We supply outdoor equipment to nurseries and primary schools, and our customers want a traditional pedal tricycle that stands up to shared use in the yard.
Please design one for children of about four to eight, to these needs.

1. Riders weigh up to 28 kg. The middle of the seat is 350 to 450 mm above the floor, and the hand grips stay between 550 and 800 mm at any steering angle.
2. One turn of the pedals moves it 0.9 to 1.3 m. The child can slow it and ride backward with the pedals.
3. The pedals clear level floor by at least 30 mm at any steering angle.
4. A child can also stand at the back and push off with one foot. The standing place is at most 150 mm high, with at least 250 mm of clear width.
5. Seat and standing place each carry 800 N without lasting bend. Either pedal takes the rider's whole weight, pushed down or forward, with the steering against its end.
6. It steers at least 30 degrees each way and ends at a solid stop. A 5 mm rod can't enter where the stop closes.
7. It lasts five years, about 1,500 km. It stays outdoors all year, and rain must not collect in the frame.
8. Nothing needs inflating or adjusting. A caretaker can take off every wheel with hand tools.
9. With the steering straight it fits a floor space of 900 by 600 mm. It weighs at most 14 kg.
10. We need 10,000 a year.

The maker is a general metalwares firm that cuts, presses, bends, machines, welds and coats steel and aluminium. Its suppliers offer castings, forgings, plastic and rubber mouldings, turned parts, and standard bearings and fasteners.

## Design

**Drive and wheel sizes**

A 28 kg rider weighs 275 N. That is my pedal load, and 800 N is the load on seat and step.

A chain to the rear axle would let me choose any wheel size, but it stretches, so it needs adjusting, and it needs a guard. Cranks fixed to the front wheel need neither, and they slow and reverse the tricycle as well. The price is that the pedals turn whenever it rolls.

With direct drive, 0.9 to 1.3 m a turn means a front wheel of 286 to 414 mm. With an 85 mm crank and a pedal that reaches 34.5 mm from its spindle, a 290 mm wheel leaves 145 - 85 - 34.5 = 25.5 mm of floor clearance, which is too little. A 410 mm wheel would foul the end of the pivot bolt, 195 mm from the axle, unless the fork grew and lifted the head. I take 356 mm, which gives 1.118 m a turn.

Rear wheels of the same size would put a step on the axle 188 mm up. At 194 mm the step's top is 107 mm up. At full lock the outer rear wheel rolls about twice as far as the inner one, so each spins alone on a fixed axle.

**Frame: one backbone, one arch**

Two rails from the head to the rear wheels would need room at the head, where two 25.4 mm tubes side by side don't fit a 22.2 mm head tube. One square tube, 25.4 x 1.6 mm in S355, runs back from the head and bends down on to an arch of the same tube. The arch stands on the step, leaving 300 mm clear between its legs and 89 mm under its top for the toes. In solid bar these two pieces would weigh 4.1 kg more and break the mass limit.

With 800 N on the saddle, the front wheel carries 257 N at 362 mm from the load. That is 93 N m, or about 130 MPa at the backbone's front bolt holes. A round tube of the same size and wall has about two thirds of the bending strength and gives the saddle no flat seat.

The step is a folded channel of 2.28 mm steel, welded over a 15.875 mm axle. With 800 N in the middle of the 460 mm track, the moment is 400 N x 230 mm = 92 N m. Shared by stiffness, that gives about 175 MPa in the step and 132 MPa in the axle, before the arch helps.

**Handles and legs in one piece**

A separate handlebar in a clamp can slip and then needs adjusting. I bend each handle and its fork leg from one 17.46 x 3 mm tube instead. The two tubes touch and are welded above a folded bracket.

The hard case is a pedal pushed forward. The pedal's middle is 163 mm out and the bearings are 62 mm out, so the near leg takes 275 x 225 / 124 = 499 N. The bracket's lower edge is 211 mm above the axle: 105 N m, or 248 MPa in S355. A 2 mm wall would reach about 310 MPa, too near yield beside a weld.

An M10 bolt clamps both bracket flanges on a steel sleeve, which turns in two flanged plastic bushes in the head tube. The bolt can be tight while the head keeps 1 mm of end play. Clear of the steering stop, the same pedal push loads the lower bush with about 1000 N, or 3.9 MPa.

The front axle is 362 mm ahead of the saddle's middle, which gives leg room. The hangers hold it 28 mm behind the fork legs. Held as far ahead of them, the tyre would touch the floor 43 mm ahead of the steering axis. Rolling forward, it would swing to its stop when the child lets go, and that can tip the tricycle. Behind the legs, the tyre touches 13 mm behind the axis, so the steering trails when the tricycle rolls forward. Rolling backward, the child has to hold it straight. The tyre passes 17 mm under the pivot bolt.

**A stop without a finger trap**

A plate on the head tube has a nose that swings inside a covered yoke on the bracket. At 38 degrees its flank lies flat on the yoke's wall. The forward pedal push turns the fork with 275 N x 163 mm = 45 N m. At a mean lever of 12.4 mm that is 3.6 kN on 42 mm2, or 87 MPa. The lower head bush, close beside it, takes the same force back: about 14 MPa on the plastic, which needs a test. The largest way in is under the plate: 3.3 mm, or 4.3 mm with the head's end play lifted. Over the plate it is 4.0 mm. With the plate 0.5 mm higher, 4.8 mm would be open under it, too near 5 mm for a welded part.

**Getting a bent crank into its bearings**

Each crank half is a 12.7 mm S355 rod, plug welded into the hub through two 9 mm holes. Its worst section is in the middle of the bearing: 275 N x 101 mm of bending with 23 N m of torque gives about 171 MPa. It first yields at about twice the rider's weight.

A one-piece bush can't pass the bends, so each bearing is two acetal half shells. They sit in a die-cast aluminium hanger whose ring passes over the crank, and whose slit socket clamps on the leg with one M6 screw. The bush bears at least 12.5 mm from the plug welds, to keep the journal's zinc out of their heat. That distance needs a welded sample.

**Wheels, saddle and processes**

Spokes loosen and let fingers in. Each wheel is two discs drawn from 1.21 mm DC01, welded back to back and to a tube hub. Their lips form a channel for a solid natural-rubber tyre, compression moulded and cemented in.

The saddle is die-cast A380. A plastic one of the same shape would bend many times further. A 6.3 mm spine lies on the backbone and carries 3 mm wings. With half of 800 N on each wing, 65 mm out, the skin beyond the spine sees about 37 MPa before its ribs help. The pedals are injection-moulded polypropylene.

At 10,000 a year, press dies and moulds are justified. Step, bracket and yoke are stamped and folded at about one thickness inside radius, so they must be ordered as cold-forming S355MC; plain S355 may crack there. The tubes are bent on a CNC draw bender. Frame and fork are zinc plated after welding. For the baths and for rain, the frame is open from head tube through backbone and arch to slots in the step, which reach past the axle on both sides. Wheels are painted. The bushes of the head and rear wheels, fasteners, washers and handle plugs are bought.

**Order of assembly**

1. Weld frame and fork, ream the head tube, then plate.
2. Weld the wheels and ream the hubs, weld in the plated cranks, paint, then fit the tyres.
3. Press in the bushes and join the fork to the frame.
4. Lay the half shells on the crank, thread the hangers over them, push both up the legs and clamp.
5. Fit the rear wheels, pedals, plugs and saddle.

**Check**

1. Seat 400 mm at its middle; grip centre lines about 649 to 717 mm over the whole swing: met. The saddle is fixed.
2. 1.118 m a turn, with slowing and reverse: met.
3. Pedal clearance about 58 mm straight and 42 mm at full lock: met.
4. Step 107 mm high, 300 mm clear: met.
5. Seat, step and pedal loads: met by calculation in the metal parts worked out above. The near fork leg is highest at 248 MPa. The wheel's grip, 275 x 85 / 178 = 131 N over both legs, adds about 33 MPa, which leaves about 21% of S355's yield for the weight on it. The lower head bush and the yoke's walls at the stop, and the hangers' grip on the legs, are to be tested. I mean to rate the tricycle higher than asked, for a 31.8 kg rider: 312 N on a pedal, and three times that, 935 N, on seat and step. The near leg then sees about 318 MPa with the grip, only 10% under yield, so the weight on the wheel must be worked in before I give that rating.
6. 38 degrees each way to a solid stop: met. Openings are at most 4.3 mm at nominal sizes: met by 0.7 mm, so the welding fixture must hold the stop plate's height closely.
7. Frame drains: met. Life: to be tested. 1,500 km is about 1.34 million turns of the pedals. The lower end of each leg's weld to the bracket is probably the weakest place, and its fatigue under riding loads must be worked out before release. The wheels are bare inside and rely on the tyre cement to seal them, and the front hub's end faces are bare steel under grease. Five years outdoors therefore stays open: the zinc's thickness has to be set, and the seal and the hub's ends proved in a corrosion test.
8. Nothing to inflate or adjust; two screws release the front wheel and one nut each rear wheel: met.
9. 808 by 543 mm and 11.7 kg: met.
10. 10,000 a year: the processes suit it; cost is not worked out.

design.py (build123d, millimetres) builds the pieces and their assembly, and ends with product, the parts list, where each made piece names the folder of its shop programs. Its other words: bodies: what moves as one, the first standing still; joins: how the copies of a body hold; joints: a tree, each at 0 in the pose drawn; stops: copies that meet at the end of a range; rolls: how it runs on the floor; order: each copy with the way it comes from, and how far; show: about six seconds of the product at work; along: threaded on before the wire is fixed; seat: steadied by a rider; carries: the load of its use; yearly: how many are made in a year; spec: the ratings, loads, sizes and flows of such a product.

FILE: design.py
"""Child's playground tricycle: welded tube frame, pedals on the front axle, three pressed disc wheels."""
from math import cos, hypot, radians, sin, tan

from build123d import *


LEFT, RIGHT = SIDES = (-1, 1)
STEER, CRANK_ANGLE, PEDAL_TILT = 25, 6, {LEFT: 14, RIGHT: 55}

# Running parts: the rear axle and the pivot sleeve are 5/8 inch stock, and run in stock 16 mm bushes
JOURNAL = 15.875
END_PLAY = 1  # in all, at each wheel, each pedal and the head
BUSH_BORE, SEAT, BUSH_L, FLANGE_D, FLANGE_T = 16, 18, 17, 24, 1  # the flange is always shut in
BUSH_GRIP = 0.1  # it is sold oversize inside and out for an H7 seat, in which its bore closes to 16 E10
SLEEVE_D, SLEEVE_WALL = 22.225, 2.3  # tube of the head and the rear hubs
WASHER_M10, WASHER_M12 = (10.5, 20, 2), (13, 24, 2.5)  # ISO 7089: bore, outside, thickness
PEDAL_COLLAR, AXLE_COLLAR = (13, 20, 2), (16.2, 25.4, 1.9)  # ISO 7092 M12, and a 5/8 inch narrow-rim washer
NUT_M6, NUT_M10, NUT_M12 = (6, 10, 5.2, 7), (10, 16, 8.4, 11.4), (12, 18, 10.8, 14.4)  # ISO 7040: thread, flats, hexagon, height
CRANK_THREAD, CRANK_THREAD_L, AXLE_THREAD, AXLE_THREAD_L, ROD_CHAMFER = 10, 15, 12, 19, 1  # a pitch longer than washer and nut

# Wheels. A disc is its hidden face as (radius, height over the wheel's middle), from the hub to the lip
FRONT_R, FRONT_SHOULDER = 178, 10
FRONT_W = 33  # slim enough for the solid rubber to cure through
FRONT_DISC = [(11.2, 30), (20, 30), (25, 25), (47, 24), (53, 21.5), (87, 19), (93, 16.5), (111, 13), (116, 0), (124, 0), (129, 11.5), (143, 15)]
REAR_R, REAR_W, REAR_SHOULDER = 97, 27, 8
REAR_DISC = [(11.2, 14), (19, 14), (42, 8), (48, 0), (55, 0), (60, 7.5), (72, 10)]
DISC_T, DISC_RADIUS = 1.21, 4
TYRE_GRIP = (-1, 0.5)  # a tyre's foot is moulded smaller in radius, and wider each side, than its rim
HUB_WALL, HUB_BORE, HUB_MOUTH = 4.8, 12.8, 14
WELD_HOLE, WELD_Y = 9, 38.5  # each crank is plug welded through two opposed holes in the hub, well inboard of its journal
REAR_HUB_L = 42

# Fork, about the steering axis: x rearward, z up, 0 on the backbone's centre line
RAKE = 9.5
LOCK = 38  # each way
TUBE_D, TUBE_R = 17.462, 57
TUBE_WALL = 3  # for a hard push on one pedal
LEG_X, LEG_Y = -30, 62
KICK, KICK_Z, LOWER_LEG = 6.5, -130, 127  # the legs bend forward; the hangers hold the axle behind them, so that the tyre trails
WAIST, WAIST_Z = 25, 60  # they bend inward and meet
SPREAD, SPREAD_TURN, CROSSBAR = 105, 17, 60  # then outward
SWEEP, SWEEP_TURN, HANDLE = 66, 71, 118  # and back, as handles
BRACKET_T, BRACKET_R, BRACKET_TOP, BRACKET_BOTTOM, BRACKET_NOSE, BRACKET_CHEEK = 3.42, 3.5, 63, -48, 16, 12
BRACKET_W = 2 * LEG_Y - TUBE_D - 0.2
PIVOT_HOLE, PIVOT_BOLT_L, PIVOT_HEAD, PIVOT_WALL = 10.5, 130, 6.4, 2.6  # ISO 4017 M10, in a sleeve
FLOOR = BRACKET_BOTTOM + BRACKET_T
PIVOT_L = BRACKET_TOP - BRACKET_T - FLOOR  # the bolt clamps both flanges on the sleeve, so it can't pinch the steering
PLUG_HEAD, PLUG_L, PLUG_SKIN, PLUG_RIB, PLUG_RIBS, PLUG_GRIP = 3, 11, 1.2, 0.9, 4, 0.2  # plugs keep fingers out of the handles' cut ends

# Steering stop: the nose of a plate on the head tube swings between the walls of a yoke on the bracket's lower flange.
STOP_T, STOP_R, STOP_BACK, STOP_HOLE, STOP_CORNER = 4.76, 19, 16, SLEEVE_D + 0.2, 2.5
STOP_Z, STOP_FLANK = FLOOR + 3.3, (18, 8)  # a flank lies flat on the wall, from and to so far ahead of the pivot
YOKE_ROOM, YOKE_H, YOKE_L, YOKE_SLOT = 40, 15.5, 27, 27  # the slot clears the weld on top of the plate
YOKE_FRONT = LEG_X + BRACKET_T / 2 + BRACKET_R

# Bearing hangers: the ring is wide enough to pass over a crank's collar and bends, and then takes a bush in two halves
HANGER_D, HANGER_L, HANGER_WALL, HANGER_OFFSET, HANGER_DRAFT = 38, 26, 3, 28, 3
HANGER_SEAT, HANGER_SEAT_L = 25, 14
SOCKET_D, SOCKET_TOP, SOCKET_DEPTH = 25, 4, 28
SOCKET_BORE, SOCKET_FLOOR, DRAIN, SLIT = 17.6, 5, 8, 2  # the leg stands on the floor, and a screw draws the slit socket shut on it
LUG_X, LUG_DOWN, LUG_D, LUG_W = HANGER_OFFSET + 13, 5, 13, 21
CLAMP_L, BUTTON = 30, (10.5, 3.3)  # ISO 7380 M6, drawn up to 5 N m once the hanger has lined itself up on the crank
SPLIT_BORE, SPLIT_GRIP, SPLIT_FLANGE_D, SPLIT_WALL, SPLIT_RIB, SPLIT_RIBS = 13.1, 0.1, 29, 3, 2.3, 3  # the bore closes by the grip
SPLIT_RELIEF, SPLIT_RELIEF_L = 1, 4  # the bore widens toward the flange, and so bears only outside the heat of the plug welds
HUB_L = 2 * (LEG_Y - HANGER_SEAT_L / 2 - SPLIT_WALL) - END_PLAY

# Cranks and pedals
ROD, THROW, ARM_Y, CRANK_R = 12.7, 85, 97.5, 22
PEDAL_L, PEDAL_W, PEDAL_END, PEDAL_H, PEDAL_RIM, PEDAL_DRAFT = 80, 66, 46, 21, 10, 1
PEDAL_BORE, PEDAL_CORNER, PEDAL_WALL, PEDAL_RIB, PEDAL_RIBS = 13, 13, 2.5, 1.5, 6
COLLAR_Y = ARM_Y + CRANK_R + 1
PEDAL_Y = COLLAR_Y + PEDAL_COLLAR[2] + END_PLAY / 2 + PEDAL_L / 2
CRANK_SHOULDER = PEDAL_Y + PEDAL_L / 2 + END_PLAY / 2

# Frame
SQUARE, SQUARE_WALL, SQUARE_CORNER, SQUARE_R = 25.4, 1.6, 4, 63.5
REAR_X, TRACK, REAR_LEAN = 474, 460, 3.5
ARCH_SPAN, ARCH_TOP = 326, 125  # the top of the arch and the step are measured from the rear axle
STEP_W, STEP_H, STEP_T, STEP_R, STEP_CORNER = 48, 14, 2.28, 2.5, 6
STEP_L = 402  # its ends stay a finger's width from the wheels
STEP_Z = JOURNAL / 2 + STEP_T
# The frame is open from the head tube through backbone and arch to the step, for the plating baths and for rain
VENT, STEP_VENT = 8, (22, 8)  # a slot under each foot reaches past the axle on both sides
AXLE_STOP, AXLE_SHOULDER = (TRACK / 2 + s * (REAR_HUB_L / 2 + FLANGE_T + END_PLAY / 2) for s in SIDES)  # a wheel runs between them
HEAD_BOTTOM, HEAD_L = FLOOR + FLANGE_T, PIVOT_L - END_PLAY - 2 * FLANGE_T

# Saddle, along the backbone
SADDLE_NOSE, SADDLE_NOSE_W, SADDLE_HIPS, SADDLE_HIPS_W, SADDLE_TAIL = 197, 38, 355, 194, 411  # the outline's corners, before rounding
SADDLE_TOP, SADDLE_H, SADDLE_EDGE, SADDLE_CORNER, SADDLE_NOSE_R, SADDLE_DRAFT = 19, 23, 7, 40, 14, 5
SADDLE_WALL, SADDLE_RIB, SADDLE_RIB_H, SADDLE_NOTCH, NOTCH_CORNER = 3, 1.8, 16, SQUARE + 2, 3
SPINE_W, SPINE_FOOT = 36, 90  # the skin thickens to a solid spine, which carries the wings across the backbone
SADDLE_BED = SADDLE_H - SADDLE_TOP + SQUARE / 2  # over its rim: where it lies on the backbone
SADDLE_BOLTS, BOLT_HOLE, SCREW_L, SCREW_HEAD = (302, 364), 6.6, 40, 13.44  # ISO 10642 M6
SADDLE_NUT = (6, 10, 6, 14.2, 1.1)  # DIN 6923 M6: thread, flats, height, flange, its edge
SPACER_D, SPACER_WALL, SPACER_HOLE = 9.525, 1.5, 9.8  # these keep the bolts from crushing the tube
SPACER_L = SQUARE - SQUARE_WALL  # a nut bears on the spacer and the tube's lower wall alike
SPACER_TOP = SQUARE / 2 - SQUARE_WALL
RIDGES, RIDGE_X, RIDGE_ARC, RIDGE_W, RIDGE_H = (42, 56, 88), 295, 90, 7, 1  # curved ridges on the top

# Places
AXLE = Pos(LEG_X, 0, KICK_Z) * Rot(0, KICK, 0) * Pos(HANGER_OFFSET, 0, -LOWER_LEG)
LOCK_DIP = 0.3
HEAD_Z = FRONT_R + LOCK_DIP - (Rot(0, RAKE, 0) * Rot(0, 0, STEER) * AXLE).position.Z
HEAD = Pos(0, 0, HEAD_Z) * Rot(0, RAKE, 0)
FORK = HEAD * Rot(0, 0, STEER)
FRONT = FORK * AXLE * Rot(0, CRANK_ANGLE - KICK, 0)
REAR = Pos(REAR_X, 0, REAR_R) * Rot(0, REAR_LEAN, 0)
OUT = {s: Rot(-90 * s, 0, 0) for s in SIDES}  # z points outward on that side
CRANK = {s: FRONT * Rot(0, 90 + 90 * s, 0) * OUT[s] for s in SIDES}
SPINDLE = {s: CRANK[s] * Pos(THROW, 0, 0) for s in SIDES}
JOURNALS = {s: FORK * AXLE * OUT[s] * Pos(0, 0, LEG_Y) for s in SIDES}
CLAMP = {s: FORK * AXLE * Pos(-LUG_X, s * LEG_Y, -LUG_DOWN) * OUT[s] for s in SIDES}
HANGER = {s: FORK * AXLE * Pos(0, s * LEG_Y, 0) * Rot(90, 180, 0) for s in SIDES}
WHEEL = {s: REAR * Pos(0, s * TRACK / 2, 0) for s in SIDES}
HALVES = (45, 225)  # a bush is parted aslant, off the lines of the weight and the push
FLIP = Rot(180, 0, 0)
UP = (Align.CENTER, Align.CENTER, Align.MIN)
DOWN = (Align.CENTER, Align.CENTER, Align.MAX)


def setback(angle, radius):
    """From the start of a bend to the corner of its two straights."""
    return radius * tan(radians(angle / 2))


# Bent stock: a start plane (heading along z, first bend toward x), the radius, and rows of (straight, turn, bend)
waist, twist = radians(WAIST), radians(SPREAD_TURN)
waist_bends = TUBE_R * (1 - cos(waist) + hypot(sin(waist), cos(waist) * cos(twist)) - cos(waist) * cos(twist))  # how far they carry a tube inward
FORK_PATH = (Plane(AXLE * Pos(-HANGER_OFFSET, -LEG_Y, SOCKET_TOP - SOCKET_DEPTH) * Rot(0, 0, 180)), TUBE_R, [
    (SOCKET_DEPTH - SOCKET_TOP + LOWER_LEG - setback(KICK, TUBE_R), 0, KICK),
    (WAIST_Z - KICK_Z - setback(KICK, TUBE_R), -90, WAIST),
    ((LEG_Y - TUBE_D / 2 - waist_bends) / sin(waist), 180 - SPREAD_TURN, SPREAD),
    (CROSSBAR, SWEEP_TURN, SWEEP),
    (HANDLE, 0, 0)])
crown, drop = (HEAD.inverse() * REAR * Pos(0, 0, ARCH_TOP)).position, 90 - RAKE + REAR_LEAN
BACKBONE_PATH = (Plane((0, 0, 0), (0, 0, -1), (1, 0, 0)), SQUARE_R, [
    (crown.X + crown.Z / tan(radians(drop)) - setback(drop, SQUARE_R), 0, drop),
    (-crown.Z / sin(radians(drop)) - setback(drop, SQUARE_R), 0, 0)])
arch_leg = ARCH_TOP - SQUARE / 2 - SQUARE_R - STEP_Z
ARCH_PATH = (Plane((0, -ARCH_SPAN / 2, 0), (0, 1, 0), (0, 0, 1)), SQUARE_R, [
    (arch_leg, 0, 90), (ARCH_SPAN - 2 * SQUARE_R, 0, 90), (arch_leg, 0, 0)])
CRANK_PATH = (Plane.XY, CRANK_R, [
    (ARM_Y - CRANK_R, 0, 90), (THROW - 2 * CRANK_R, 180, 90), (CRANK_SHOULDER + CRANK_THREAD_L - ARM_Y - CRANK_R, 0, 0)])


def centre_line(start, radius, rows):
    at, edges = start.location, []
    for straight, turn, bend in rows:
        edges.append(at * Edge.make_line((0, 0, 0), (0, 0, straight)))
        at *= Pos(0, 0, straight) * Rot(0, 0, turn)
        if bend:
            edges.append(at * Edge.make_circle(radius, Plane((radius, 0, 0), (-1, 0, 0), (0, 1, 0)), 0, bend))
            at *= Pos(radius, 0, 0) * Rot(0, bend, 0) * Pos(-radius, 0, 0)
    return Wire(edges)


def handle_end(side):
    line = centre_line(*FORK_PATH)
    tip, outward = ((v.X, -side * v.Y, v.Z) for v in (line @ 1, line % 1))
    return FORK * Plane(tip, z_dir=outward).location


def square_tube(path):
    with BuildPart() as tube:
        with BuildSketch(path[0]):
            RectangleRounded(SQUARE, SQUARE, SQUARE_CORNER)
            RectangleRounded(SQUARE - 2 * SQUARE_WALL, SQUARE - 2 * SQUARE_WALL, SQUARE_CORNER - SQUARE_WALL, mode=Mode.SUBTRACT)
        sweep(path=centre_line(*path))
    return tube.part


def ring(bore, outside, length, align=UP):
    with BuildPart() as part:
        Cylinder(outside / 2, length, align=align)
        Hole(bore / 2)
    return part.part


def make_backbone():
    with BuildPart() as backbone:
        add(square_tube(BACKBONE_PATH))
        Cylinder(SLEEVE_D / 2, 2 * SQUARE, mode=Mode.SUBTRACT)  # notch for the head tube
        with Locations([(x, 0, 0) for x in SADDLE_BOLTS]):
            Cylinder(BOLT_HOLE / 2, SQUARE, align=UP, mode=Mode.SUBTRACT)
            Cylinder(SPACER_HOLE / 2, SQUARE, align=DOWN, mode=Mode.SUBTRACT)
    return backbone.part


def make_arch():
    with BuildPart() as arch:
        add(square_tube(ARCH_PATH))
        with Locations((0, 0, ARCH_TOP - STEP_Z)):
            Hole(VENT / 2, SQUARE / 2)
    return arch.part


def make_head_tube():
    with BuildPart() as tube:
        add(ring(SEAT, SLEEVE_D, HEAD_L))
        with Locations(Pos(SLEEVE_D / 2, 0, -HEAD_BOTTOM) * Rot(0, 90, 0)):
            Hole(VENT / 2, SLEEVE_D / 2)
    return tube.part


def make_pivot_sleeve():
    return ring(JOURNAL - 2 * PIVOT_WALL, JOURNAL, PIVOT_L)


def make_saddle_spacer():
    return ring(SPACER_D - 2 * SPACER_WALL, SPACER_D, SPACER_L, DOWN)


def make_stop_plate():
    flank = [Vector(-x, YOKE_ROOM / 2).rotate(Axis.Z, LOCK) for x in STOP_FLANK] + [Vector(0, STOP_R).rotate(Axis.Z, LOCK)]
    with BuildPart() as plate:
        with BuildSketch() as outline:
            Circle(STOP_R)
            Polygon(*flank[::-1], *[(p.X, -p.Y) for p in flank], align=None)
            split(bisect_by=Plane.YZ.offset(STOP_BACK), keep=Keep.BOTTOM)
            nose, *_, back = outline.vertices().group_by(Axis.X)
            fillet(nose + back, STOP_CORNER)
            Circle(STOP_HOLE / 2, mode=Mode.SUBTRACT)
        extrude(amount=STOP_T)
    return plate.part


def channel(width, height, length, thickness, radius):
    """A bent channel along y; its back lies on z = 0 and its flanges point down."""
    with BuildPart() as part:
        with BuildSketch(Plane.XZ):
            RectangleRounded(width, 4 * height, radius + thickness, align=(Align.CENTER, Align.MAX))
            offset(amount=-thickness, mode=Mode.SUBTRACT)
            Rectangle(width, 2 * height, mode=Mode.INTERSECT)
        extrude(amount=length / 2, both=True)
    return part.part


def make_stop_yoke():
    with BuildPart() as yoke:
        with Locations(Pos(YOKE_FRONT + YOKE_L / 2, 0, YOKE_H) * Rot(0, 0, 90)):
            add(channel(YOKE_ROOM + 2 * BRACKET_T, YOKE_H, YOKE_L, BRACKET_T, BRACKET_R))
        with BuildSketch():  # the head tube comes in from behind
            SlotCenterPoint((YOKE_L, 0), (0, 0), YOKE_SLOT)
        extrude(amount=YOKE_H, mode=Mode.SUBTRACT)
    return yoke.part


def make_step():
    with BuildPart() as step:
        add(channel(STEP_W, STEP_H, STEP_L, STEP_T, STEP_R))
        fillet(step.edges().filter_by(Axis.X).group_by(Axis.Z)[0], STEP_CORNER)
        with BuildSketch():
            with GridLocations(0, ARCH_SPAN, 1, 2):
                SlotOverall(*STEP_VENT)
        extrude(amount=-STEP_T, mode=Mode.SUBTRACT)
    return step.part


def make_rear_axle():
    with BuildPart() as axle:
        Cylinder(JOURNAL / 2, 2 * AXLE_SHOULDER)
        Cylinder(AXLE_THREAD / 2, 2 * (AXLE_SHOULDER + AXLE_THREAD_L))
        ends = axle.edges().filter_by(GeomType.CIRCLE).sort_by(Axis.Z)
        chamfer([ends[0], ends[-1]], ROD_CHAMFER)
    return axle.part


def make_left_fork_tube():
    with BuildPart() as tube:
        with BuildSketch(FORK_PATH[0]):
            Circle(TUBE_D / 2)
            Circle(TUBE_D / 2 - TUBE_WALL, mode=Mode.SUBTRACT)
        sweep(path=centre_line(*FORK_PATH))
    return tube.part


def make_right_fork_tube():
    return mirror(make_left_fork_tube(), Plane.XZ)


def bracket_flange():
    """A flange from above: it narrows from the web to a round nose about the pivot."""
    front, half = LEG_X - BRACKET_T / 2, BRACKET_W / 2
    with BuildSketch() as flange:
        Polygon((front, -half), (front + BRACKET_CHEEK, -half), (BRACKET_NOSE, -BRACKET_NOSE), (BRACKET_NOSE, BRACKET_NOSE),
                (front + BRACKET_CHEEK, half), (front, half), align=None)
        fillet(flange.vertices().group_by(Axis.X)[-1], BRACKET_NOSE)
    return flange.sketch


def make_bracket():
    front, height = LEG_X - BRACKET_T / 2, BRACKET_TOP - BRACKET_BOTTOM
    with BuildPart() as bracket:
        with Locations(Pos(front, 0, BRACKET_TOP - height / 2) * Rot(0, -90, 0)):
            add(channel(height, BRACKET_NOSE - front, BRACKET_W, BRACKET_T, BRACKET_R))
        extrude(bracket_flange(), height, both=True, mode=Mode.INTERSECT)
        Hole(PIVOT_HOLE / 2)
    return bracket.part


def hanger_slit():
    """Down the front of the socket and through its floor, with draft for the side core that forms it."""
    with BuildPart() as slit:
        with BuildSketch(Plane.XZ.offset(SOCKET_DEPTH + SOCKET_FLOOR)):
            with Locations((HANGER_OFFSET + SOCKET_D / 2, 0)):
                Rectangle(SOCKET_D - 2 * SLIT, SLIT)
        extrude(amount=-3 * SOCKET_DEPTH, taper=-1)
    return slit.part


def make_hanger(cast=False):
    """The ring (about z) takes a bush, the socket (along y) the end of a fork leg. cast: without its holes."""
    r, half, lean = HANGER_D / 2, HANGER_L / 2, HANGER_L / 2 * tan(radians(HANGER_DRAFT))
    recess, floor = r - HANGER_WALL - lean, SOCKET_TOP - SOCKET_DEPTH
    with BuildPart() as hanger:
        with BuildSketch():  # socket, its lug and the bridge to the ring
            with Locations((HANGER_OFFSET + SOCKET_D / 2, SOCKET_TOP)):
                Rectangle(SOCKET_D, SOCKET_DEPTH + SOCKET_FLOOR, align=Align.MAX)
        extrude(amount=SOCKET_D / 2, both=True, taper=HANGER_DRAFT)
        with Locations((HANGER_OFFSET, 0)):
            Cylinder(SOCKET_D / 2, 4 * SOCKET_DEPTH, rotation=(90, 0, 0), mode=Mode.INTERSECT)
        with BuildSketch():
            SlotCenterPoint((LUG_X - LUG_D / 2, -LUG_DOWN), (LUG_X, -LUG_DOWN), LUG_D + 2 * lean)
        extrude(amount=LUG_W / 2, both=True, taper=HANGER_DRAFT)
        with BuildSketch():
            Polygon((r - HANGER_WALL, SOCKET_TOP - 1), (r / 2, -r + 2 * HANGER_WALL), (HANGER_OFFSET, floor), (HANGER_OFFSET, SOCKET_TOP - 1), align=None)
        extrude(amount=HANGER_WALL, both=True, taper=HANGER_DRAFT)
        with BuildSketch(Plane.XZ) as section:  # ring, recessed at both ends
            Polygon((0, 0), (r, 0), (r - lean, half), (recess + lean, half), (recess, HANGER_SEAT_L / 2), (0, HANGER_SEAT_L / 2), align=None)
            fillet(section.vertices().sort_by_distance((recess, HANGER_SEAT_L / 2))[0], 0.8)
            mirror(about=Plane.XZ)
        revolve()
        add(hanger_slit(), mode=Mode.SUBTRACT)
        if not cast:
            Hole(HANGER_SEAT / 2)
            with Locations(Pos(HANGER_OFFSET, floor) * Rot(-90, 0, 0)):
                Cylinder(SOCKET_BORE / 2, SOCKET_DEPTH, align=UP, mode=Mode.SUBTRACT)
                Cone(0, SOCKET_BORE / 2, SOCKET_BORE / 2 / tan(radians(59)), align=DOWN, mode=Mode.SUBTRACT)  # the drill's point
                Cylinder(DRAIN / 2, SOCKET_DEPTH, mode=Mode.SUBTRACT)
            with Locations((LUG_X, -LUG_DOWN)):
                Hole(BOLT_HOLE / 2)
    return hanger.part


def make_crank_bush():
    """Half of a bush about y: a shell with ribs. The hub's end bears on its flange."""
    bore, outside, end, pitch = SPLIT_BORE / 2, (HANGER_SEAT + SPLIT_GRIP) / 2, HANGER_SEAT_L / 2, HANGER_SEAT_L / SPLIT_RIBS
    with BuildPart() as bush:
        with BuildSketch():  # flange and ribs
            with Locations((0, -end - SPLIT_WALL / 2)):
                Rectangle(2 * SPLIT_FLANGE_D, SPLIT_WALL)
            with Locations([(0, end - SPLIT_RIB / 2 - k * pitch) for k in range(SPLIT_RIBS)]):
                Rectangle(2 * SPLIT_FLANGE_D, SPLIT_RIB)
        extrude(amount=SPLIT_FLANGE_D, taper=0.6)
        with Locations((0, -1)):
            Cylinder(bore + SPLIT_RIB, HANGER_SEAT_L, rotation=(90, 0, 0))
        with BuildSketch() as section:
            face = -end - SPLIT_WALL
            Polygon((bore, face + SPLIT_RELIEF_L), (bore + SPLIT_RELIEF, face), (SPLIT_FLANGE_D / 2, face), (SPLIT_FLANGE_D / 2, 1 - end),
                    (outside, 1 - end), (outside, end), (bore, end), align=None)
            chamfer(section.vertices().sort_by_distance((outside, end))[0], 0.8)
        revolve(axis=-Axis.Y, revolution_arc=180, mode=Mode.INTERSECT)
    return bush.part


def past_lip(profile, distance):
    knee, lip = (Vector(p) for p in profile[-2:])
    return lip + (lip - knee).normalized() * distance


def disc(profile):
    with BuildPart() as part:
        with BuildSketch(Plane.XZ):
            with BuildLine():
                FilletPolyline(*profile[:-1], past_lip(profile, DISC_T), radius=DISC_RADIUS)
                offset(amount=DISC_T, side=Side.LEFT)
            make_face()
            Rectangle(2 * profile[-1][0], FRONT_R, mode=Mode.INTERSECT)  # trimmed rim
        revolve()
    return part.part


def make_front_disc():
    return disc(FRONT_DISC)

def make_rear_disc():
    return disc(REAR_DISC)

def tyre(profile, radius, width, shoulder):
    """Solid rubber; its foot is wedged in the channel between the lips of two discs."""
    root, knee, heel = (Vector(p) + TYRE_GRIP for p in (*profile[-3:-1], past_lip(profile, 1)))
    foot = (root + knee) / 2
    with BuildPart() as part:
        with BuildSketch(Plane.XZ) as section:
            Polygon((foot.X, 0), (radius, 0), (radius, width / 2), (heel.X + 4, width / 2), heel, knee, foot, align=None)
            fillet(section.vertices().sort_by_distance(knee)[0], DISC_RADIUS)
            fillet(section.vertices().sort_by_distance((radius, width / 2))[0], shoulder)
            fillet(section.vertices().sort_by_distance((heel.X + 4, width / 2))[0], DISC_RADIUS)
            mirror(about=Plane.XZ)
        revolve()
    return part.part


def make_front_tyre():
    return tyre(FRONT_DISC, FRONT_R, FRONT_W, FRONT_SHOULDER)


def make_rear_tyre():
    return tyre(REAR_DISC, REAR_R, REAR_W, REAR_SHOULDER)


def make_front_hub():
    with BuildPart() as hub:
        Cylinder(SLEEVE_D / 2, HUB_L)
        with Locations(hub.faces().filter_by(Plane.XY)):
            CounterSinkHole(HUB_BORE / 2, HUB_MOUTH / 2, HUB_L, 90)
        with Locations([Pos(0, 0, s * WELD_Y) * Rot(90, 0, 0) for s in SIDES]):  # square to the crank's arms
            Hole(WELD_HOLE / 2)
    return hub.part


def make_rear_hub():
    return ring(SEAT, SLEEVE_D, REAR_HUB_L, Align.CENTER)


def make_crank():
    """Half of the crank: journal, arm and pedal spindle. The halves butt in the middle of the hub"""
    with BuildPart() as crank:
        with BuildSketch(CRANK_PATH[0]):
            Circle(ROD / 2)
        sweep(path=centre_line(*CRANK_PATH))
        with Locations((THROW, 0, CRANK_SHOULDER)):
            add(ring(CRANK_THREAD, 2 * ROD, CRANK_THREAD_L), mode=Mode.SUBTRACT)
        chamfer([crank.edges().sort_by(Axis.Z)[end] for end in (0, -1)], ROD_CHAMFER)
    return crank.part


def pedal_outline(inset):
    """Straight ends and bowed sides."""
    x, y = PEDAL_END / 2, PEDAL_L / 2
    with BuildSketch() as outline:
        with BuildLine():
            for s in SIDES:
                ThreePointArc((s * x, -s * y), (s * PEDAL_W / 2, 0), (s * x, s * y))
                Line((s * x, s * y), (-s * x, s * y))
        make_face()
        fillet(outline.vertices(), PEDAL_CORNER)
        offset(amount=-inset)
    return outline.sketch


def pedal_pin(side):
    """The bore at one end, with draft for the side core that forms it."""
    start, length = PEDAL_L / 2 - PEDAL_RIM - 1, 4 * PEDAL_RIM
    with BuildPart() as pin:
        with Locations(OUT[side] * Pos(0, 0, start)):
            Cone(PEDAL_BORE / 2, PEDAL_BORE / 2 + length * tan(radians(0.6)), length, align=UP)
    return pin.part


def make_pedal(bore=True):
    """An open frame of two walls with ribs between them for grip; the spindle lies along y."""
    half = PEDAL_H / 2
    with BuildPart() as pockets:
        with BuildSketch(Plane.XY.offset(half)):
            add(pedal_outline(PEDAL_WALL))
            add(pedal_outline(PEDAL_RIM - PEDAL_WALL), mode=Mode.SUBTRACT)
            with GridLocations(0, (PEDAL_L - 2 * PEDAL_RIM - 2 * PEDAL_WALL) / (PEDAL_RIBS - 1), 1, PEDAL_RIBS):
                Rectangle(PEDAL_W, PEDAL_RIB, mode=Mode.SUBTRACT)
            Rectangle(PEDAL_BORE / 2, PEDAL_L, mode=Mode.SUBTRACT)
        extrude(amount=PEDAL_WALL / 2 - half, taper=PEDAL_DRAFT)
        Cylinder(PEDAL_BORE / 2 + PEDAL_WALL, PEDAL_L, rotation=(90, 0, 0), mode=Mode.SUBTRACT)  # bosses round the bore
    with BuildPart() as pedal:
        extrude(pedal_outline(0), half, taper=PEDAL_DRAFT)
        extrude(Pos(0, 0, half) * pedal_outline(PEDAL_RIM), -half, taper=PEDAL_DRAFT, mode=Mode.SUBTRACT)
        add(pockets.part, mode=Mode.SUBTRACT)
        mirror(about=Plane.XY)
        if bore:
            add([pedal_pin(s) for s in SIDES], mode=Mode.SUBTRACT)
    return pedal.part


def saddle_form(inset=0):
    """The pear-shaped pan as a solid, its rim on z = 0; inset gives the room inside."""
    with BuildPart() as form:
        with BuildSketch() as plan:
            corner = SADDLE_HIPS_W / 2
            with BuildLine():
                Polyline((SADDLE_HIPS, corner), (SADDLE_NOSE, SADDLE_NOSE_W / 2), (SADDLE_NOSE, -SADDLE_NOSE_W / 2), (SADDLE_HIPS, -corner))
                ThreePointArc((SADDLE_HIPS, -corner), (SADDLE_TAIL, 0), (SADDLE_HIPS, corner))
            make_face()
            nose, hips = plan.vertices().group_by(Axis.X)
            fillet(hips, SADDLE_CORNER)
            fillet(plan.vertices().group_by(Axis.X)[0], SADDLE_NOSE_R)
            if inset:
                offset(amount=-inset)
        extrude(amount=SADDLE_H - inset, taper=SADDLE_DRAFT)
        fillet(form.edges().group_by(Axis.Z)[-1], SADDLE_EDGE - inset)
    return form.part


def saddle_outside():
    """What the die's cover half forms: the pan, its ridges and the countersunk holes."""
    with BuildPart() as outside:
        add(saddle_form())
        with BuildSketch(Plane.XY.offset(SADDLE_H)):
            for r in RIDGES:
                SlotArc(Pos(RIDGE_X, 0) * Edge.make_circle(r, start_angle=-RIDGE_ARC / 2, end_angle=RIDGE_ARC / 2), RIDGE_W)
        extrude(amount=RIDGE_H, taper=45)
        with Locations([(x, 0, SADDLE_H) for x in SADDLE_BOLTS]):
            CounterSinkHole(BOLT_HOLE / 2, SCREW_HEAD / 2, SADDLE_H - SADDLE_BED, 90)
    return outside.part


def make_saddle():
    with BuildPart() as ribs:  # the spine, and a cross rib at each bolt
        with BuildSketch(Plane.XY.offset(SADDLE_H - SADDLE_RIB_H)):
            with Locations([(x, 0) for x in SADDLE_BOLTS]):
                Rectangle(SADDLE_RIB, SADDLE_HIPS_W)
        extrude(amount=SADDLE_RIB_H, taper=-1.5)
        with BuildSketch(Plane.YZ):
            Polygon(*[(s * SPINE_W / 2, SADDLE_BED) for s in SIDES], *[(-s * SPINE_FOOT / 2, SADDLE_H - SADDLE_WALL) for s in SIDES], align=None)
        extrude(amount=SADDLE_TAIL)
    with BuildPart() as room:
        add(saddle_form(SADDLE_WALL))
        add(ribs.part, mode=Mode.SUBTRACT)
        fillet([e for e in room.edges(Select.NEW) for x in SADDLE_BOLTS if all(abs(v.X - x) < SADDLE_RIB for v in e.vertices())], 1)
    with BuildPart() as saddle:
        add(saddle_outside())
        add(room.part, mode=Mode.SUBTRACT)
        with BuildSketch(Plane.YZ) as notch:  # it straddles the backbone
            Trapezoid(SADDLE_NOTCH, SADDLE_BED, 87, align=(Align.CENTER, Align.MIN))
            fillet(notch.vertices().group_by(Axis.Y)[-1], NOTCH_CORNER)
        extrude(amount=2 * SADDLE_TAIL, mode=Mode.SUBTRACT)
    return saddle.part


# Bought parts
def make_bush():
    with BuildPart() as bush:
        Cylinder((SEAT + BUSH_GRIP) / 2, BUSH_L - FLANGE_T, align=DOWN)
        chamfer(bush.edges().sort_by(Axis.Z)[0], 0.5)
        Cylinder(FLANGE_D / 2, FLANGE_T, align=UP)
        Hole(BUSH_BORE / 2)
    return bush.part


def make_lock_nut(thread, flats, hexagon, height):
    with BuildPart() as nut:
        with BuildSketch():
            RegularPolygon(flats / 2, 6, major_radius=False)
        extrude(amount=hexagon)
        Cylinder(0.47 * flats, height, align=UP)
        fillet(nut.edges().sort_by(Axis.Z)[-1], 0.1 * thread)
        Hole(thread / 2)
    return nut.part


def make_saddle_screw():
    d = NUT_M6[0]
    with BuildPart() as screw:
        Cone(d / 2, SCREW_HEAD / 2, (SCREW_HEAD - d) / 2, align=DOWN)
        Cylinder(d / 2, SCREW_L, align=DOWN)
        with BuildSketch():
            RegularPolygon(2, 6, major_radius=False)
        extrude(amount=-2.5, mode=Mode.SUBTRACT)
    return screw.part


def make_saddle_nut():
    thread, flats, height, flange, edge = SADDLE_NUT
    with BuildPart() as nut:
        with BuildSketch():
            RegularPolygon(flats / 2, 6, major_radius=False)
        extrude(amount=height)
        Cylinder(flange / 2, edge, align=UP)
        Hole(thread / 2)
    return nut.part


def make_hanger_screw():
    across, high = BUTTON
    with BuildPart() as screw:
        Cylinder(across / 2, high, align=UP)
        fillet(screw.edges().sort_by(Axis.Z)[-1], 0.85 * high)
        Cylinder(NUT_M6[0] / 2, CLAMP_L, align=DOWN)
        with BuildSketch(Plane.XY.offset(high)):
            RegularPolygon(2, 6, major_radius=False)
        extrude(amount=-2, mode=Mode.SUBTRACT)
    return screw.part


def make_pivot_bolt():
    thread, flats, *_ = NUT_M10
    with BuildPart() as bolt:
        with BuildSketch():
            RegularPolygon(flats / 2, 6, major_radius=False)
        extrude(amount=PIVOT_HEAD)
        Cylinder(thread / 2, PIVOT_BOLT_L, align=DOWN)
    return bolt.part


def make_handle_plug():
    rib = (TUBE_D + PLUG_GRIP) / 2 - TUBE_WALL  # the ribs are larger still as sold, and bend as they go in
    with BuildPart() as plug:
        Cylinder(TUBE_D / 2, PLUG_HEAD, align=UP)
        fillet(plug.edges().sort_by(Axis.Z)[-1], PLUG_SKIN)
        Cylinder(rib - PLUG_SKIN, PLUG_L, align=DOWN)
        with Locations([(0, 0, -2.4 * (k + 1)) for k in range(PLUG_RIBS)]):
            Cylinder(rib, PLUG_RIB, align=UP)
        Cylinder(rib - 2 * PLUG_SKIN, PLUG_L, align=DOWN, mode=Mode.SUBTRACT)
    return plug.part


if __name__ == "__main__":
    bush, hanger, crank, pedal, plug = make_bush(), make_hanger(), make_crank(), make_pedal(), make_handle_plug()
    front_disc, rear_disc, rear_hub, rear_tyre = make_front_disc(), make_rear_disc(), make_rear_hub(), make_rear_tyre()
    washer_m10, washer_m12, pedal_collar, axle_collar = (ring(*sizes) for sizes in (WASHER_M10, WASHER_M12, PEDAL_COLLAR, AXLE_COLLAR))
    nut_m6, nut_m10, nut_m12 = (make_lock_nut(*sizes) for sizes in (NUT_M6, NUT_M10, NUT_M12))
    screw, spacer, saddle_nut, clamp_screw, half_bush = make_saddle_screw(), make_saddle_spacer(), make_saddle_nut(), make_hanger_screw(), make_crank_bush()
    assembly = Compound(children=[
        REAR * Pos(0, 0, STEP_Z) * make_step(),  # Step-1
        REAR * OUT[RIGHT] * make_rear_axle(),  # Rear axle-1
        *[REAR * OUT[s] * Pos(0, 0, AXLE_STOP) * FLIP * axle_collar for s in SIDES],  # Axle collar
        REAR * Pos(0, 0, STEP_Z) * make_arch(),  # Arch-1
        HEAD * make_backbone(),  # Backbone-1
        HEAD * Pos(0, 0, HEAD_BOTTOM) * make_head_tube(),  # Head tube-1
        HEAD * Pos(0, 0, STOP_Z) * make_stop_plate(),  # Stop plate-1
        HEAD * Pos(0, 0, HEAD_BOTTOM) * FLIP * bush,  # Bush-1
        HEAD * Pos(0, 0, HEAD_BOTTOM + HEAD_L) * bush,  # Bush-2
        HEAD * Pos(0, 0, SADDLE_TOP - SADDLE_H) * make_saddle(),  # Saddle-1
        *[HEAD * Pos(x, 0, SADDLE_TOP) * screw for x in SADDLE_BOLTS],  # Saddle screw
        *[HEAD * Pos(x, 0, SPACER_TOP) * spacer for x in SADDLE_BOLTS],  # Saddle spacer
        *[HEAD * Pos(x, 0, -SQUARE / 2) * FLIP * saddle_nut for x in SADDLE_BOLTS],  # Saddle nut
        FORK * make_left_fork_tube(),  # Left fork tube-1
        FORK * make_right_fork_tube(),  # Right fork tube-1
        *[handle_end(s) * plug for s in SIDES],  # Handle plug
        FORK * make_bracket(),  # Bracket-1
        FORK * Pos(0, 0, FLOOR) * make_stop_yoke(),  # Stop yoke-1
        FORK * Pos(0, 0, FLOOR) * make_pivot_sleeve(),  # Pivot sleeve-1
        *[FORK * Pos(0, 0, z) * washer_m10 for z in (BRACKET_TOP, BRACKET_BOTTOM - WASHER_M10[2])],  # Pivot washer
        FORK * Pos(0, 0, BRACKET_TOP + WASHER_M10[2]) * make_pivot_bolt(),  # Pivot bolt-1
        FORK * Pos(0, 0, BRACKET_BOTTOM - WASHER_M10[2]) * FLIP * nut_m10,  # Pivot nut-1
        *[HANGER[s] * hanger for s in SIDES],  # Hanger
        *[JOURNALS[s] * Rot(90, turn, 0) * half_bush for s in SIDES for turn in HALVES],  # Crank bush
        *[CLAMP[s] * Pos(0, 0, LUG_W / 2) * clamp_screw for s in SIDES],  # Hanger screw
        *[CLAMP[s] * Pos(0, 0, -LUG_W / 2) * FLIP * nut_m6 for s in SIDES],  # Hanger nut
        FRONT * OUT[RIGHT] * make_front_hub(),  # Front hub-1
        *[FRONT * OUT[s] * front_disc for s in SIDES],  # Front disc
        FRONT * OUT[RIGHT] * make_front_tyre(),  # Front tyre-1
        *[CRANK[s] * crank for s in SIDES],  # Crank
        *[SPINDLE[s] * Pos(0, 0, COLLAR_Y) * pedal_collar for s in SIDES],  # Pedal collar
        *[SPINDLE[s] * Pos(0, 0, PEDAL_Y) * Rot(90, PEDAL_TILT[s], 0) * pedal for s in SIDES],  # Pedal
        *[SPINDLE[s] * Pos(0, 0, CRANK_SHOULDER) * washer_m10 for s in SIDES],  # Pedal washer
        *[SPINDLE[s] * Pos(0, 0, CRANK_SHOULDER + WASHER_M10[2]) * nut_m10 for s in SIDES],  # Pedal nut
        *[WHEEL[s] * OUT[s] * rear_hub for s in SIDES],  # Rear hub
        *[WHEEL[s] * OUT[face] * rear_disc for s in SIDES for face in SIDES],  # Rear disc
        *[WHEEL[s] * OUT[s] * rear_tyre for s in SIDES],  # Rear tyre
        *[WHEEL[s] * OUT[face] * Pos(0, 0, REAR_HUB_L / 2) * bush for s in SIDES for face in SIDES],  # Bush
        *[REAR * OUT[s] * Pos(0, 0, AXLE_SHOULDER) * washer_m12 for s in SIDES],  # Axle washer
        *[REAR * OUT[s] * Pos(0, 0, AXLE_SHOULDER + WASHER_M12[2]) * nut_m12 for s in SIDES],  # Axle nut
    ])

ZINC, RED = "zinc steel", "#b0341e paint"
STEEL, STRONG, SHEET = "mild steel S235", "structural steel S355", "steel DC01"
FOLDED = STRONG  # ordered as cold-forming coil S355MC (EN 10149-2) only: plain S355 cracks in these tight folds along the strip
MADE = {
    "Step": (FOLDED, ZINC), "Rear axle": (STRONG, ZINC), "Arch": (STRONG, ZINC), "Backbone": (STRONG, ZINC),
    "Head tube": (STEEL, ZINC), "Stop plate": (STRONG, ZINC), "Stop yoke": (FOLDED, ZINC), "Bracket": (FOLDED, ZINC),
    "Left fork tube": (STRONG, ZINC), "Right fork tube": (STRONG, ZINC), "Crank": (STRONG, ZINC),
    "Pivot sleeve": (STRONG, ZINC), "Saddle spacer": (STEEL, ZINC), "Crank bush": ("acetal (POM)", "black plastic"),
    "Saddle": ("aluminium A380", "aluminium"), "Hanger": ("aluminium A380", "aluminium"),
    "Front hub": (STEEL, RED), "Front disc": (SHEET, RED), "Rear hub": (STEEL, RED), "Rear disc": (SHEET, RED),
    "Front tyre": ("rubber NR", "black rubber"), "Rear tyre": ("rubber NR", "black rubber"),
    "Pedal": ("PP", "#b0341e plastic")}  # a UV-stabilised copolymer
WELDED_ON = {"material": STEEL, "finish": ZINC}  # bought bare, and plated with its rod after welding
BOUGHT = {
    "Bush": {"bought": "flanged plain bush 16 x 18 x 17, flange 24, plastic, for an H7 seat, bore E10 after pressing",
             "material": "filled pa6 with solid lubricant", "finish": "dark grey plastic", "grams": 1.6},
    "Saddle screw": {"bought": "ISO10642 M6x40", "finish": ZINC},
    "Saddle nut": {"bought": "serrated flange nut M6, class 8, zinc plated, DIN 6923", "material": "steel, class 8", "finish": ZINC, "grams": 3.8,
                   "threads": [{"male": False, "d": 6, "pitch": 1, "from": [0, 0, 0], "to": [0, 0, 6]}]},
    "Pivot bolt": {"bought": "ISO4017 M10x130", "finish": ZINC}, "Pivot washer": {"bought": "ISO7089 M10"}, "Pivot nut": {"bought": "ISO7040 M10"},
    "Hanger screw": {"bought": "ISO7380 M6x30", "finish": ZINC}, "Hanger nut": {"bought": "ISO7040 M6"},
    "Axle washer": {"bought": "ISO7089 M12"}, "Axle nut": {"bought": "ISO7040 M12"},
    "Pedal washer": {"bought": "ISO7089 M10"}, "Pedal nut": {"bought": "ISO7040 M10"},
    "Axle collar": {"bought": "narrow-rim steel washer 5/8 x 1 inch x 14 gauge, unplated for welding", "grams": 4.5} | WELDED_ON,
    "Pedal collar": {"bought": "plain steel washer 13 x 20 x 2, unplated for welding", "grams": 3} | WELDED_ON,
    "Handle plug": {"bought": "ribbed end plug for 11/16 inch tube, bore 11 to 13", "material": "polyethylene", "finish": "black plastic", "grams": 1}}


def at(place):
    return list(place.position)


def way(place, x=0, y=0, z=1):
    return list((place * Pos(x, y, z)).position - place.position)


def put(name, place, travel, *direction):
    return {"put": [name], "from": way(place, *direction), "travel": travel}


def group(name, first, *steps):
    return {"group": name, "steps": [{"put": [first]}, *steps]}


def hinge(name, on, place, **more):
    return {"name": name, "type": "hinge", "on": on, "moves": name, "at": at(place), "axis": way(place), **more}


SIDE, N = {LEFT: "left", RIGHT: "right"}, {LEFT: 1, RIGHT: 2}
DISCS = {LEFT: {LEFT: "Rear disc-1", RIGHT: "Rear disc-2"}, RIGHT: {LEFT: "Rear disc-3", RIGHT: "Rear disc-4"}}
BUSHES = {LEFT: {LEFT: "Bush-3", RIGHT: "Bush-4"}, RIGHT: {LEFT: "Bush-5", RIGHT: "Bush-6"}}
SPLIT = {LEFT: ["Crank bush-1", "Crank bush-2"], RIGHT: ["Crank bush-3", "Crank bush-4"]}


def wheel_joins(hub, discs, rubber):
    """MIG welds round the hub, and stitches in the root of the rim. After painting, the channel is brushed with tyre cement,
    which also seals the seam, and the tyre is pressed on over a cone that covers the lip."""
    return [[*discs, "weld"], *[[d, hub, "weld"] for d in discs], *[[rubber, d, how] for d in discs for how in ("press", "glue")]]


product = {
    "name": "Child's playground tricycle",
    "yearly": 10000,
    "pieces": {name: {"folder": name.lower().replace(" ", "_"), "material": m, "finish": f} for name, (m, f) in MADE.items()} | BOUGHT,
    "bodies": {
        "frame": ["Step-1"],
        "steering": ["Left fork tube-1", "Right fork tube-1", "Bracket-1", "Stop yoke-1", "Pivot sleeve-1", "Pivot bolt-1", "Pivot nut-1",
                     *SPLIT[LEFT], *SPLIT[RIGHT],
                     *[f"{p}-{n}" for p in ("Pivot washer", "Hanger", "Hanger screw", "Hanger nut", "Handle plug") for n in (1, 2)]],
        "front wheel": ["Front hub-1", "Front tyre-1",
                        *[f"{p}-{n}" for p in ("Front disc", "Crank", "Pedal collar", "Pedal washer", "Pedal nut") for n in (1, 2)]],
        **{f"{SIDE[s]} pedal": [f"Pedal-{N[s]}"] for s in SIDES},
        **{f"{SIDE[s]} wheel": [f"Rear hub-{N[s]}", f"Rear tyre-{N[s]}", *DISCS[s].values(), *BUSHES[s].values()] for s in SIDES}},
    "joins": [
        # Frame and fork are MIG welded in fixtures. The fork's fixture holds the legs' ends level and to width; plating comes before bushes and plugs.
        # The rear axle is stitched to the step along both sides, at its ends, its middle and next to each slot
        ["Rear axle-1", "Step-1", "weld"], ["Arch-1", "Step-1", "weld"], ["Backbone-1", "Arch-1", "weld"],
        ["Stop plate-1", "Head tube-1", "weld"],  # a 2.3 fillet on top only, before the backbone; the tube's end below, the bush's seat, stays as cut
        ["Head tube-1", "Backbone-1", "weld"], ["Stop yoke-1", "Bracket-1", "weld"],
        ["Left fork tube-1", "Bracket-1", "weld"], ["Right fork tube-1", "Bracket-1", "weld"], ["Left fork tube-1", "Right fork tube-1", "weld"],
        *wheel_joins("Front hub-1", ["Front disc-1", "Front disc-2"], "Front tyre-1"),
        *[join for s, n in N.items() for join in (
            *wheel_joins(f"Rear hub-{n}", list(DISCS[s].values()), f"Rear tyre-{n}"),
            *[[b, f"Rear hub-{n}", "press"] for b in BUSHES[s].values()],
            [f"Bush-{n}", "Head tube-1", "press"], *[[half, f"Hanger-{n}", "press"] for half in SPLIT[s]],
            [f"Hanger-{n}", f"{SIDE[s].title()} fork tube-1", "clamp"],
            [f"Crank-{n}", "Front hub-1", "weld"],  # plug welds only; hub's end and journal are shielded from spatter, and masked for painting
            [f"Pedal collar-{n}", f"Crank-{n}", "weld"], [f"Axle collar-{n}", "Rear axle-1", "weld"],
            [f"Handle plug-{n}", f"{SIDE[s].title()} fork tube-1", "press"])]],
    "joints": [
        hinge("steering", "frame", HEAD, range=[-LOCK - STEER, LOCK - STEER], holds_by="hand"),
        hinge("front wheel", "steering", FRONT * OUT[LEFT]),
        *[hinge(f"{SIDE[s]} pedal", "front wheel", SPINDLE[s] * Pos(0, 0, PEDAL_Y)) for s in SIDES],
        *[hinge(f"{SIDE[s]} wheel", "frame", WHEEL[s] * OUT[LEFT]) for s in SIDES]],
    "stops": [{"joint": "steering", "at": s * LOCK - STEER, "between": ["Stop yoke-1", "Stop plate-1"]} for s in SIDES],
    "rolls": {"along": [-1, 0, 0], "driven_by": "front wheel",
              "wheels": [["front wheel", "Front tyre-1"], ["left wheel", "Rear tyre-1"], ["right wheel", "Rear tyre-2"]]},

    "order": [
        {"put": ["Step-1"]}, group("axle", "Rear axle-1", *[put(f"Axle collar-{n}", OUT[s], 80) for s, n in N.items()]),
        put("@axle", REAR, 40, 0, 0, -1), put("Arch-1", REAR, 40), put("Backbone-1", REAR, 60),
        group("head", "Head tube-1", put("Stop plate-1", HEAD, 30, 0, 0, -1)), put("@head", HEAD, 60, -1, 0, 0),
        put("Bush-1", HEAD, 40, 0, 0, -1), put("Bush-2", HEAD, 40), put("Pivot sleeve-1", HEAD, 110),
        group("fork", "Bracket-1", put("Stop yoke-1", FORK, 60, 1, 0, 0),
              put("Left fork tube-1", FORK, 50, 0, -1, 0), put("Right fork tube-1", FORK, 50, 0, 1, 0)),
        put("@fork", FORK, 120, -1, 0, 0), put("Pivot washer-1", HEAD, 20), put("Pivot bolt-1", HEAD, 135),
        put("Pivot washer-2", HEAD, 25, 0, 0, -1), put("Pivot nut-1", HEAD, 25, 0, 0, -1),
        group("front", "Front hub-1", *[put(f"Front disc-{n}", CRANK[s], 60) for s, n in N.items()],
              *[step for s, n in N.items() for step in (
                  group(f"{SIDE[s]} crank", f"Crank-{n}", put(f"Pedal collar-{n}", CRANK[s], 110)), put(f"@{SIDE[s]} crank", CRANK[s], 60))],
              put("Front tyre-1", CRANK[LEFT], 250),
              *[put(half, JOURNALS[s] * Rot(90, turn, 0), 200) for s in SIDES for half, turn in zip(SPLIT[s], HALVES)],
              *[step for s, n in N.items() for step in (
                  group(f"{SIDE[s]} hanger", f"Hanger-{n}", put(f"Hanger screw-{n}", CLAMP[s], 40), put(f"Hanger nut-{n}", CLAMP[s], 12, 0, 0, -1)),
                  {"put": [f"@{SIDE[s]} hanger"], "along": f"Crank-{n}"})]),
        put("@front", FORK * AXLE, 220, 0, 0, -1),
        *[step for s, n in N.items() for step in (
            put(f"Handle plug-{n}", handle_end(s), 20),
            put(f"Pedal-{n}", CRANK[s], 110), put(f"Pedal washer-{n}", CRANK[s], 25), put(f"Pedal nut-{n}", CRANK[s], 25),
            group(f"{SIDE[s]} rear", f"Rear hub-{n}", *[put(DISCS[s][f], OUT[f], 40) for f in SIDES],
                  put(f"Rear tyre-{n}", OUT[s], 60), *[put(BUSHES[s][f], OUT[f], 30) for f in SIDES]),
            put(f"@{SIDE[s]} rear", OUT[s], 80), put(f"Axle washer-{n}", OUT[s], 25), put(f"Axle nut-{n}", OUT[s], 25))],
        put("Saddle-1", HEAD, 50),
        *[step for n in (1, 2) for step in (put(f"Saddle screw-{n}", HEAD, 50), *[put(f"Saddle {p}-{n}", HEAD, 40, 0, 0, -1) for p in ("spacer", "nut")])]],
    "show": [{"move": {"steering": -LOCK - STEER}, "seconds": 1.2}, {"move": {"steering": -STEER}, "seconds": 0.8},
             {"move": {"front wheel": 360, "left pedal": -360, "right pedal": 360}, "seconds": 4, "steady": True}],
    "seat": "Saddle-1",
    "carries": [{"on": ["Saddle-1"], "newtons": 312}, {"on": ["Step-1"], "newtons": 312}],  # a rider of 31.8 kg
    "spec": {"size": [800, 540, 720], "grams": 11700,
             "loads": [{"on": "Saddle-1", "newtons": 935, "way": [0, 0, -1]}, {"on": "Step-1", "newtons": 935, "way": [0, 0, -1]},  # three times the rider
                       {"on": "Saddle-1", "newtons": 624, "way": [0, 0, -1], "at": at(HEAD * Pos(345, 65, SADDLE_TOP))},  # a drop onto one wing
                       {"on": "Pedal-1", "newtons": 312, "way": [0, 0, -1]},
                       {"on": "Pedal-2", "newtons": 312, "way": way(FORK, -1, 0, -0.6)},  # pushed from the saddle, across the legs
                       {"on": "Right fork tube-1", "newtons": 200, "way": way(FORK, 1, 0, 0),  # a hand's full pull, against the stop
                        "at": at(handle_end(RIGHT) * Pos(0, 0, -HANDLE / 3))}]},
}
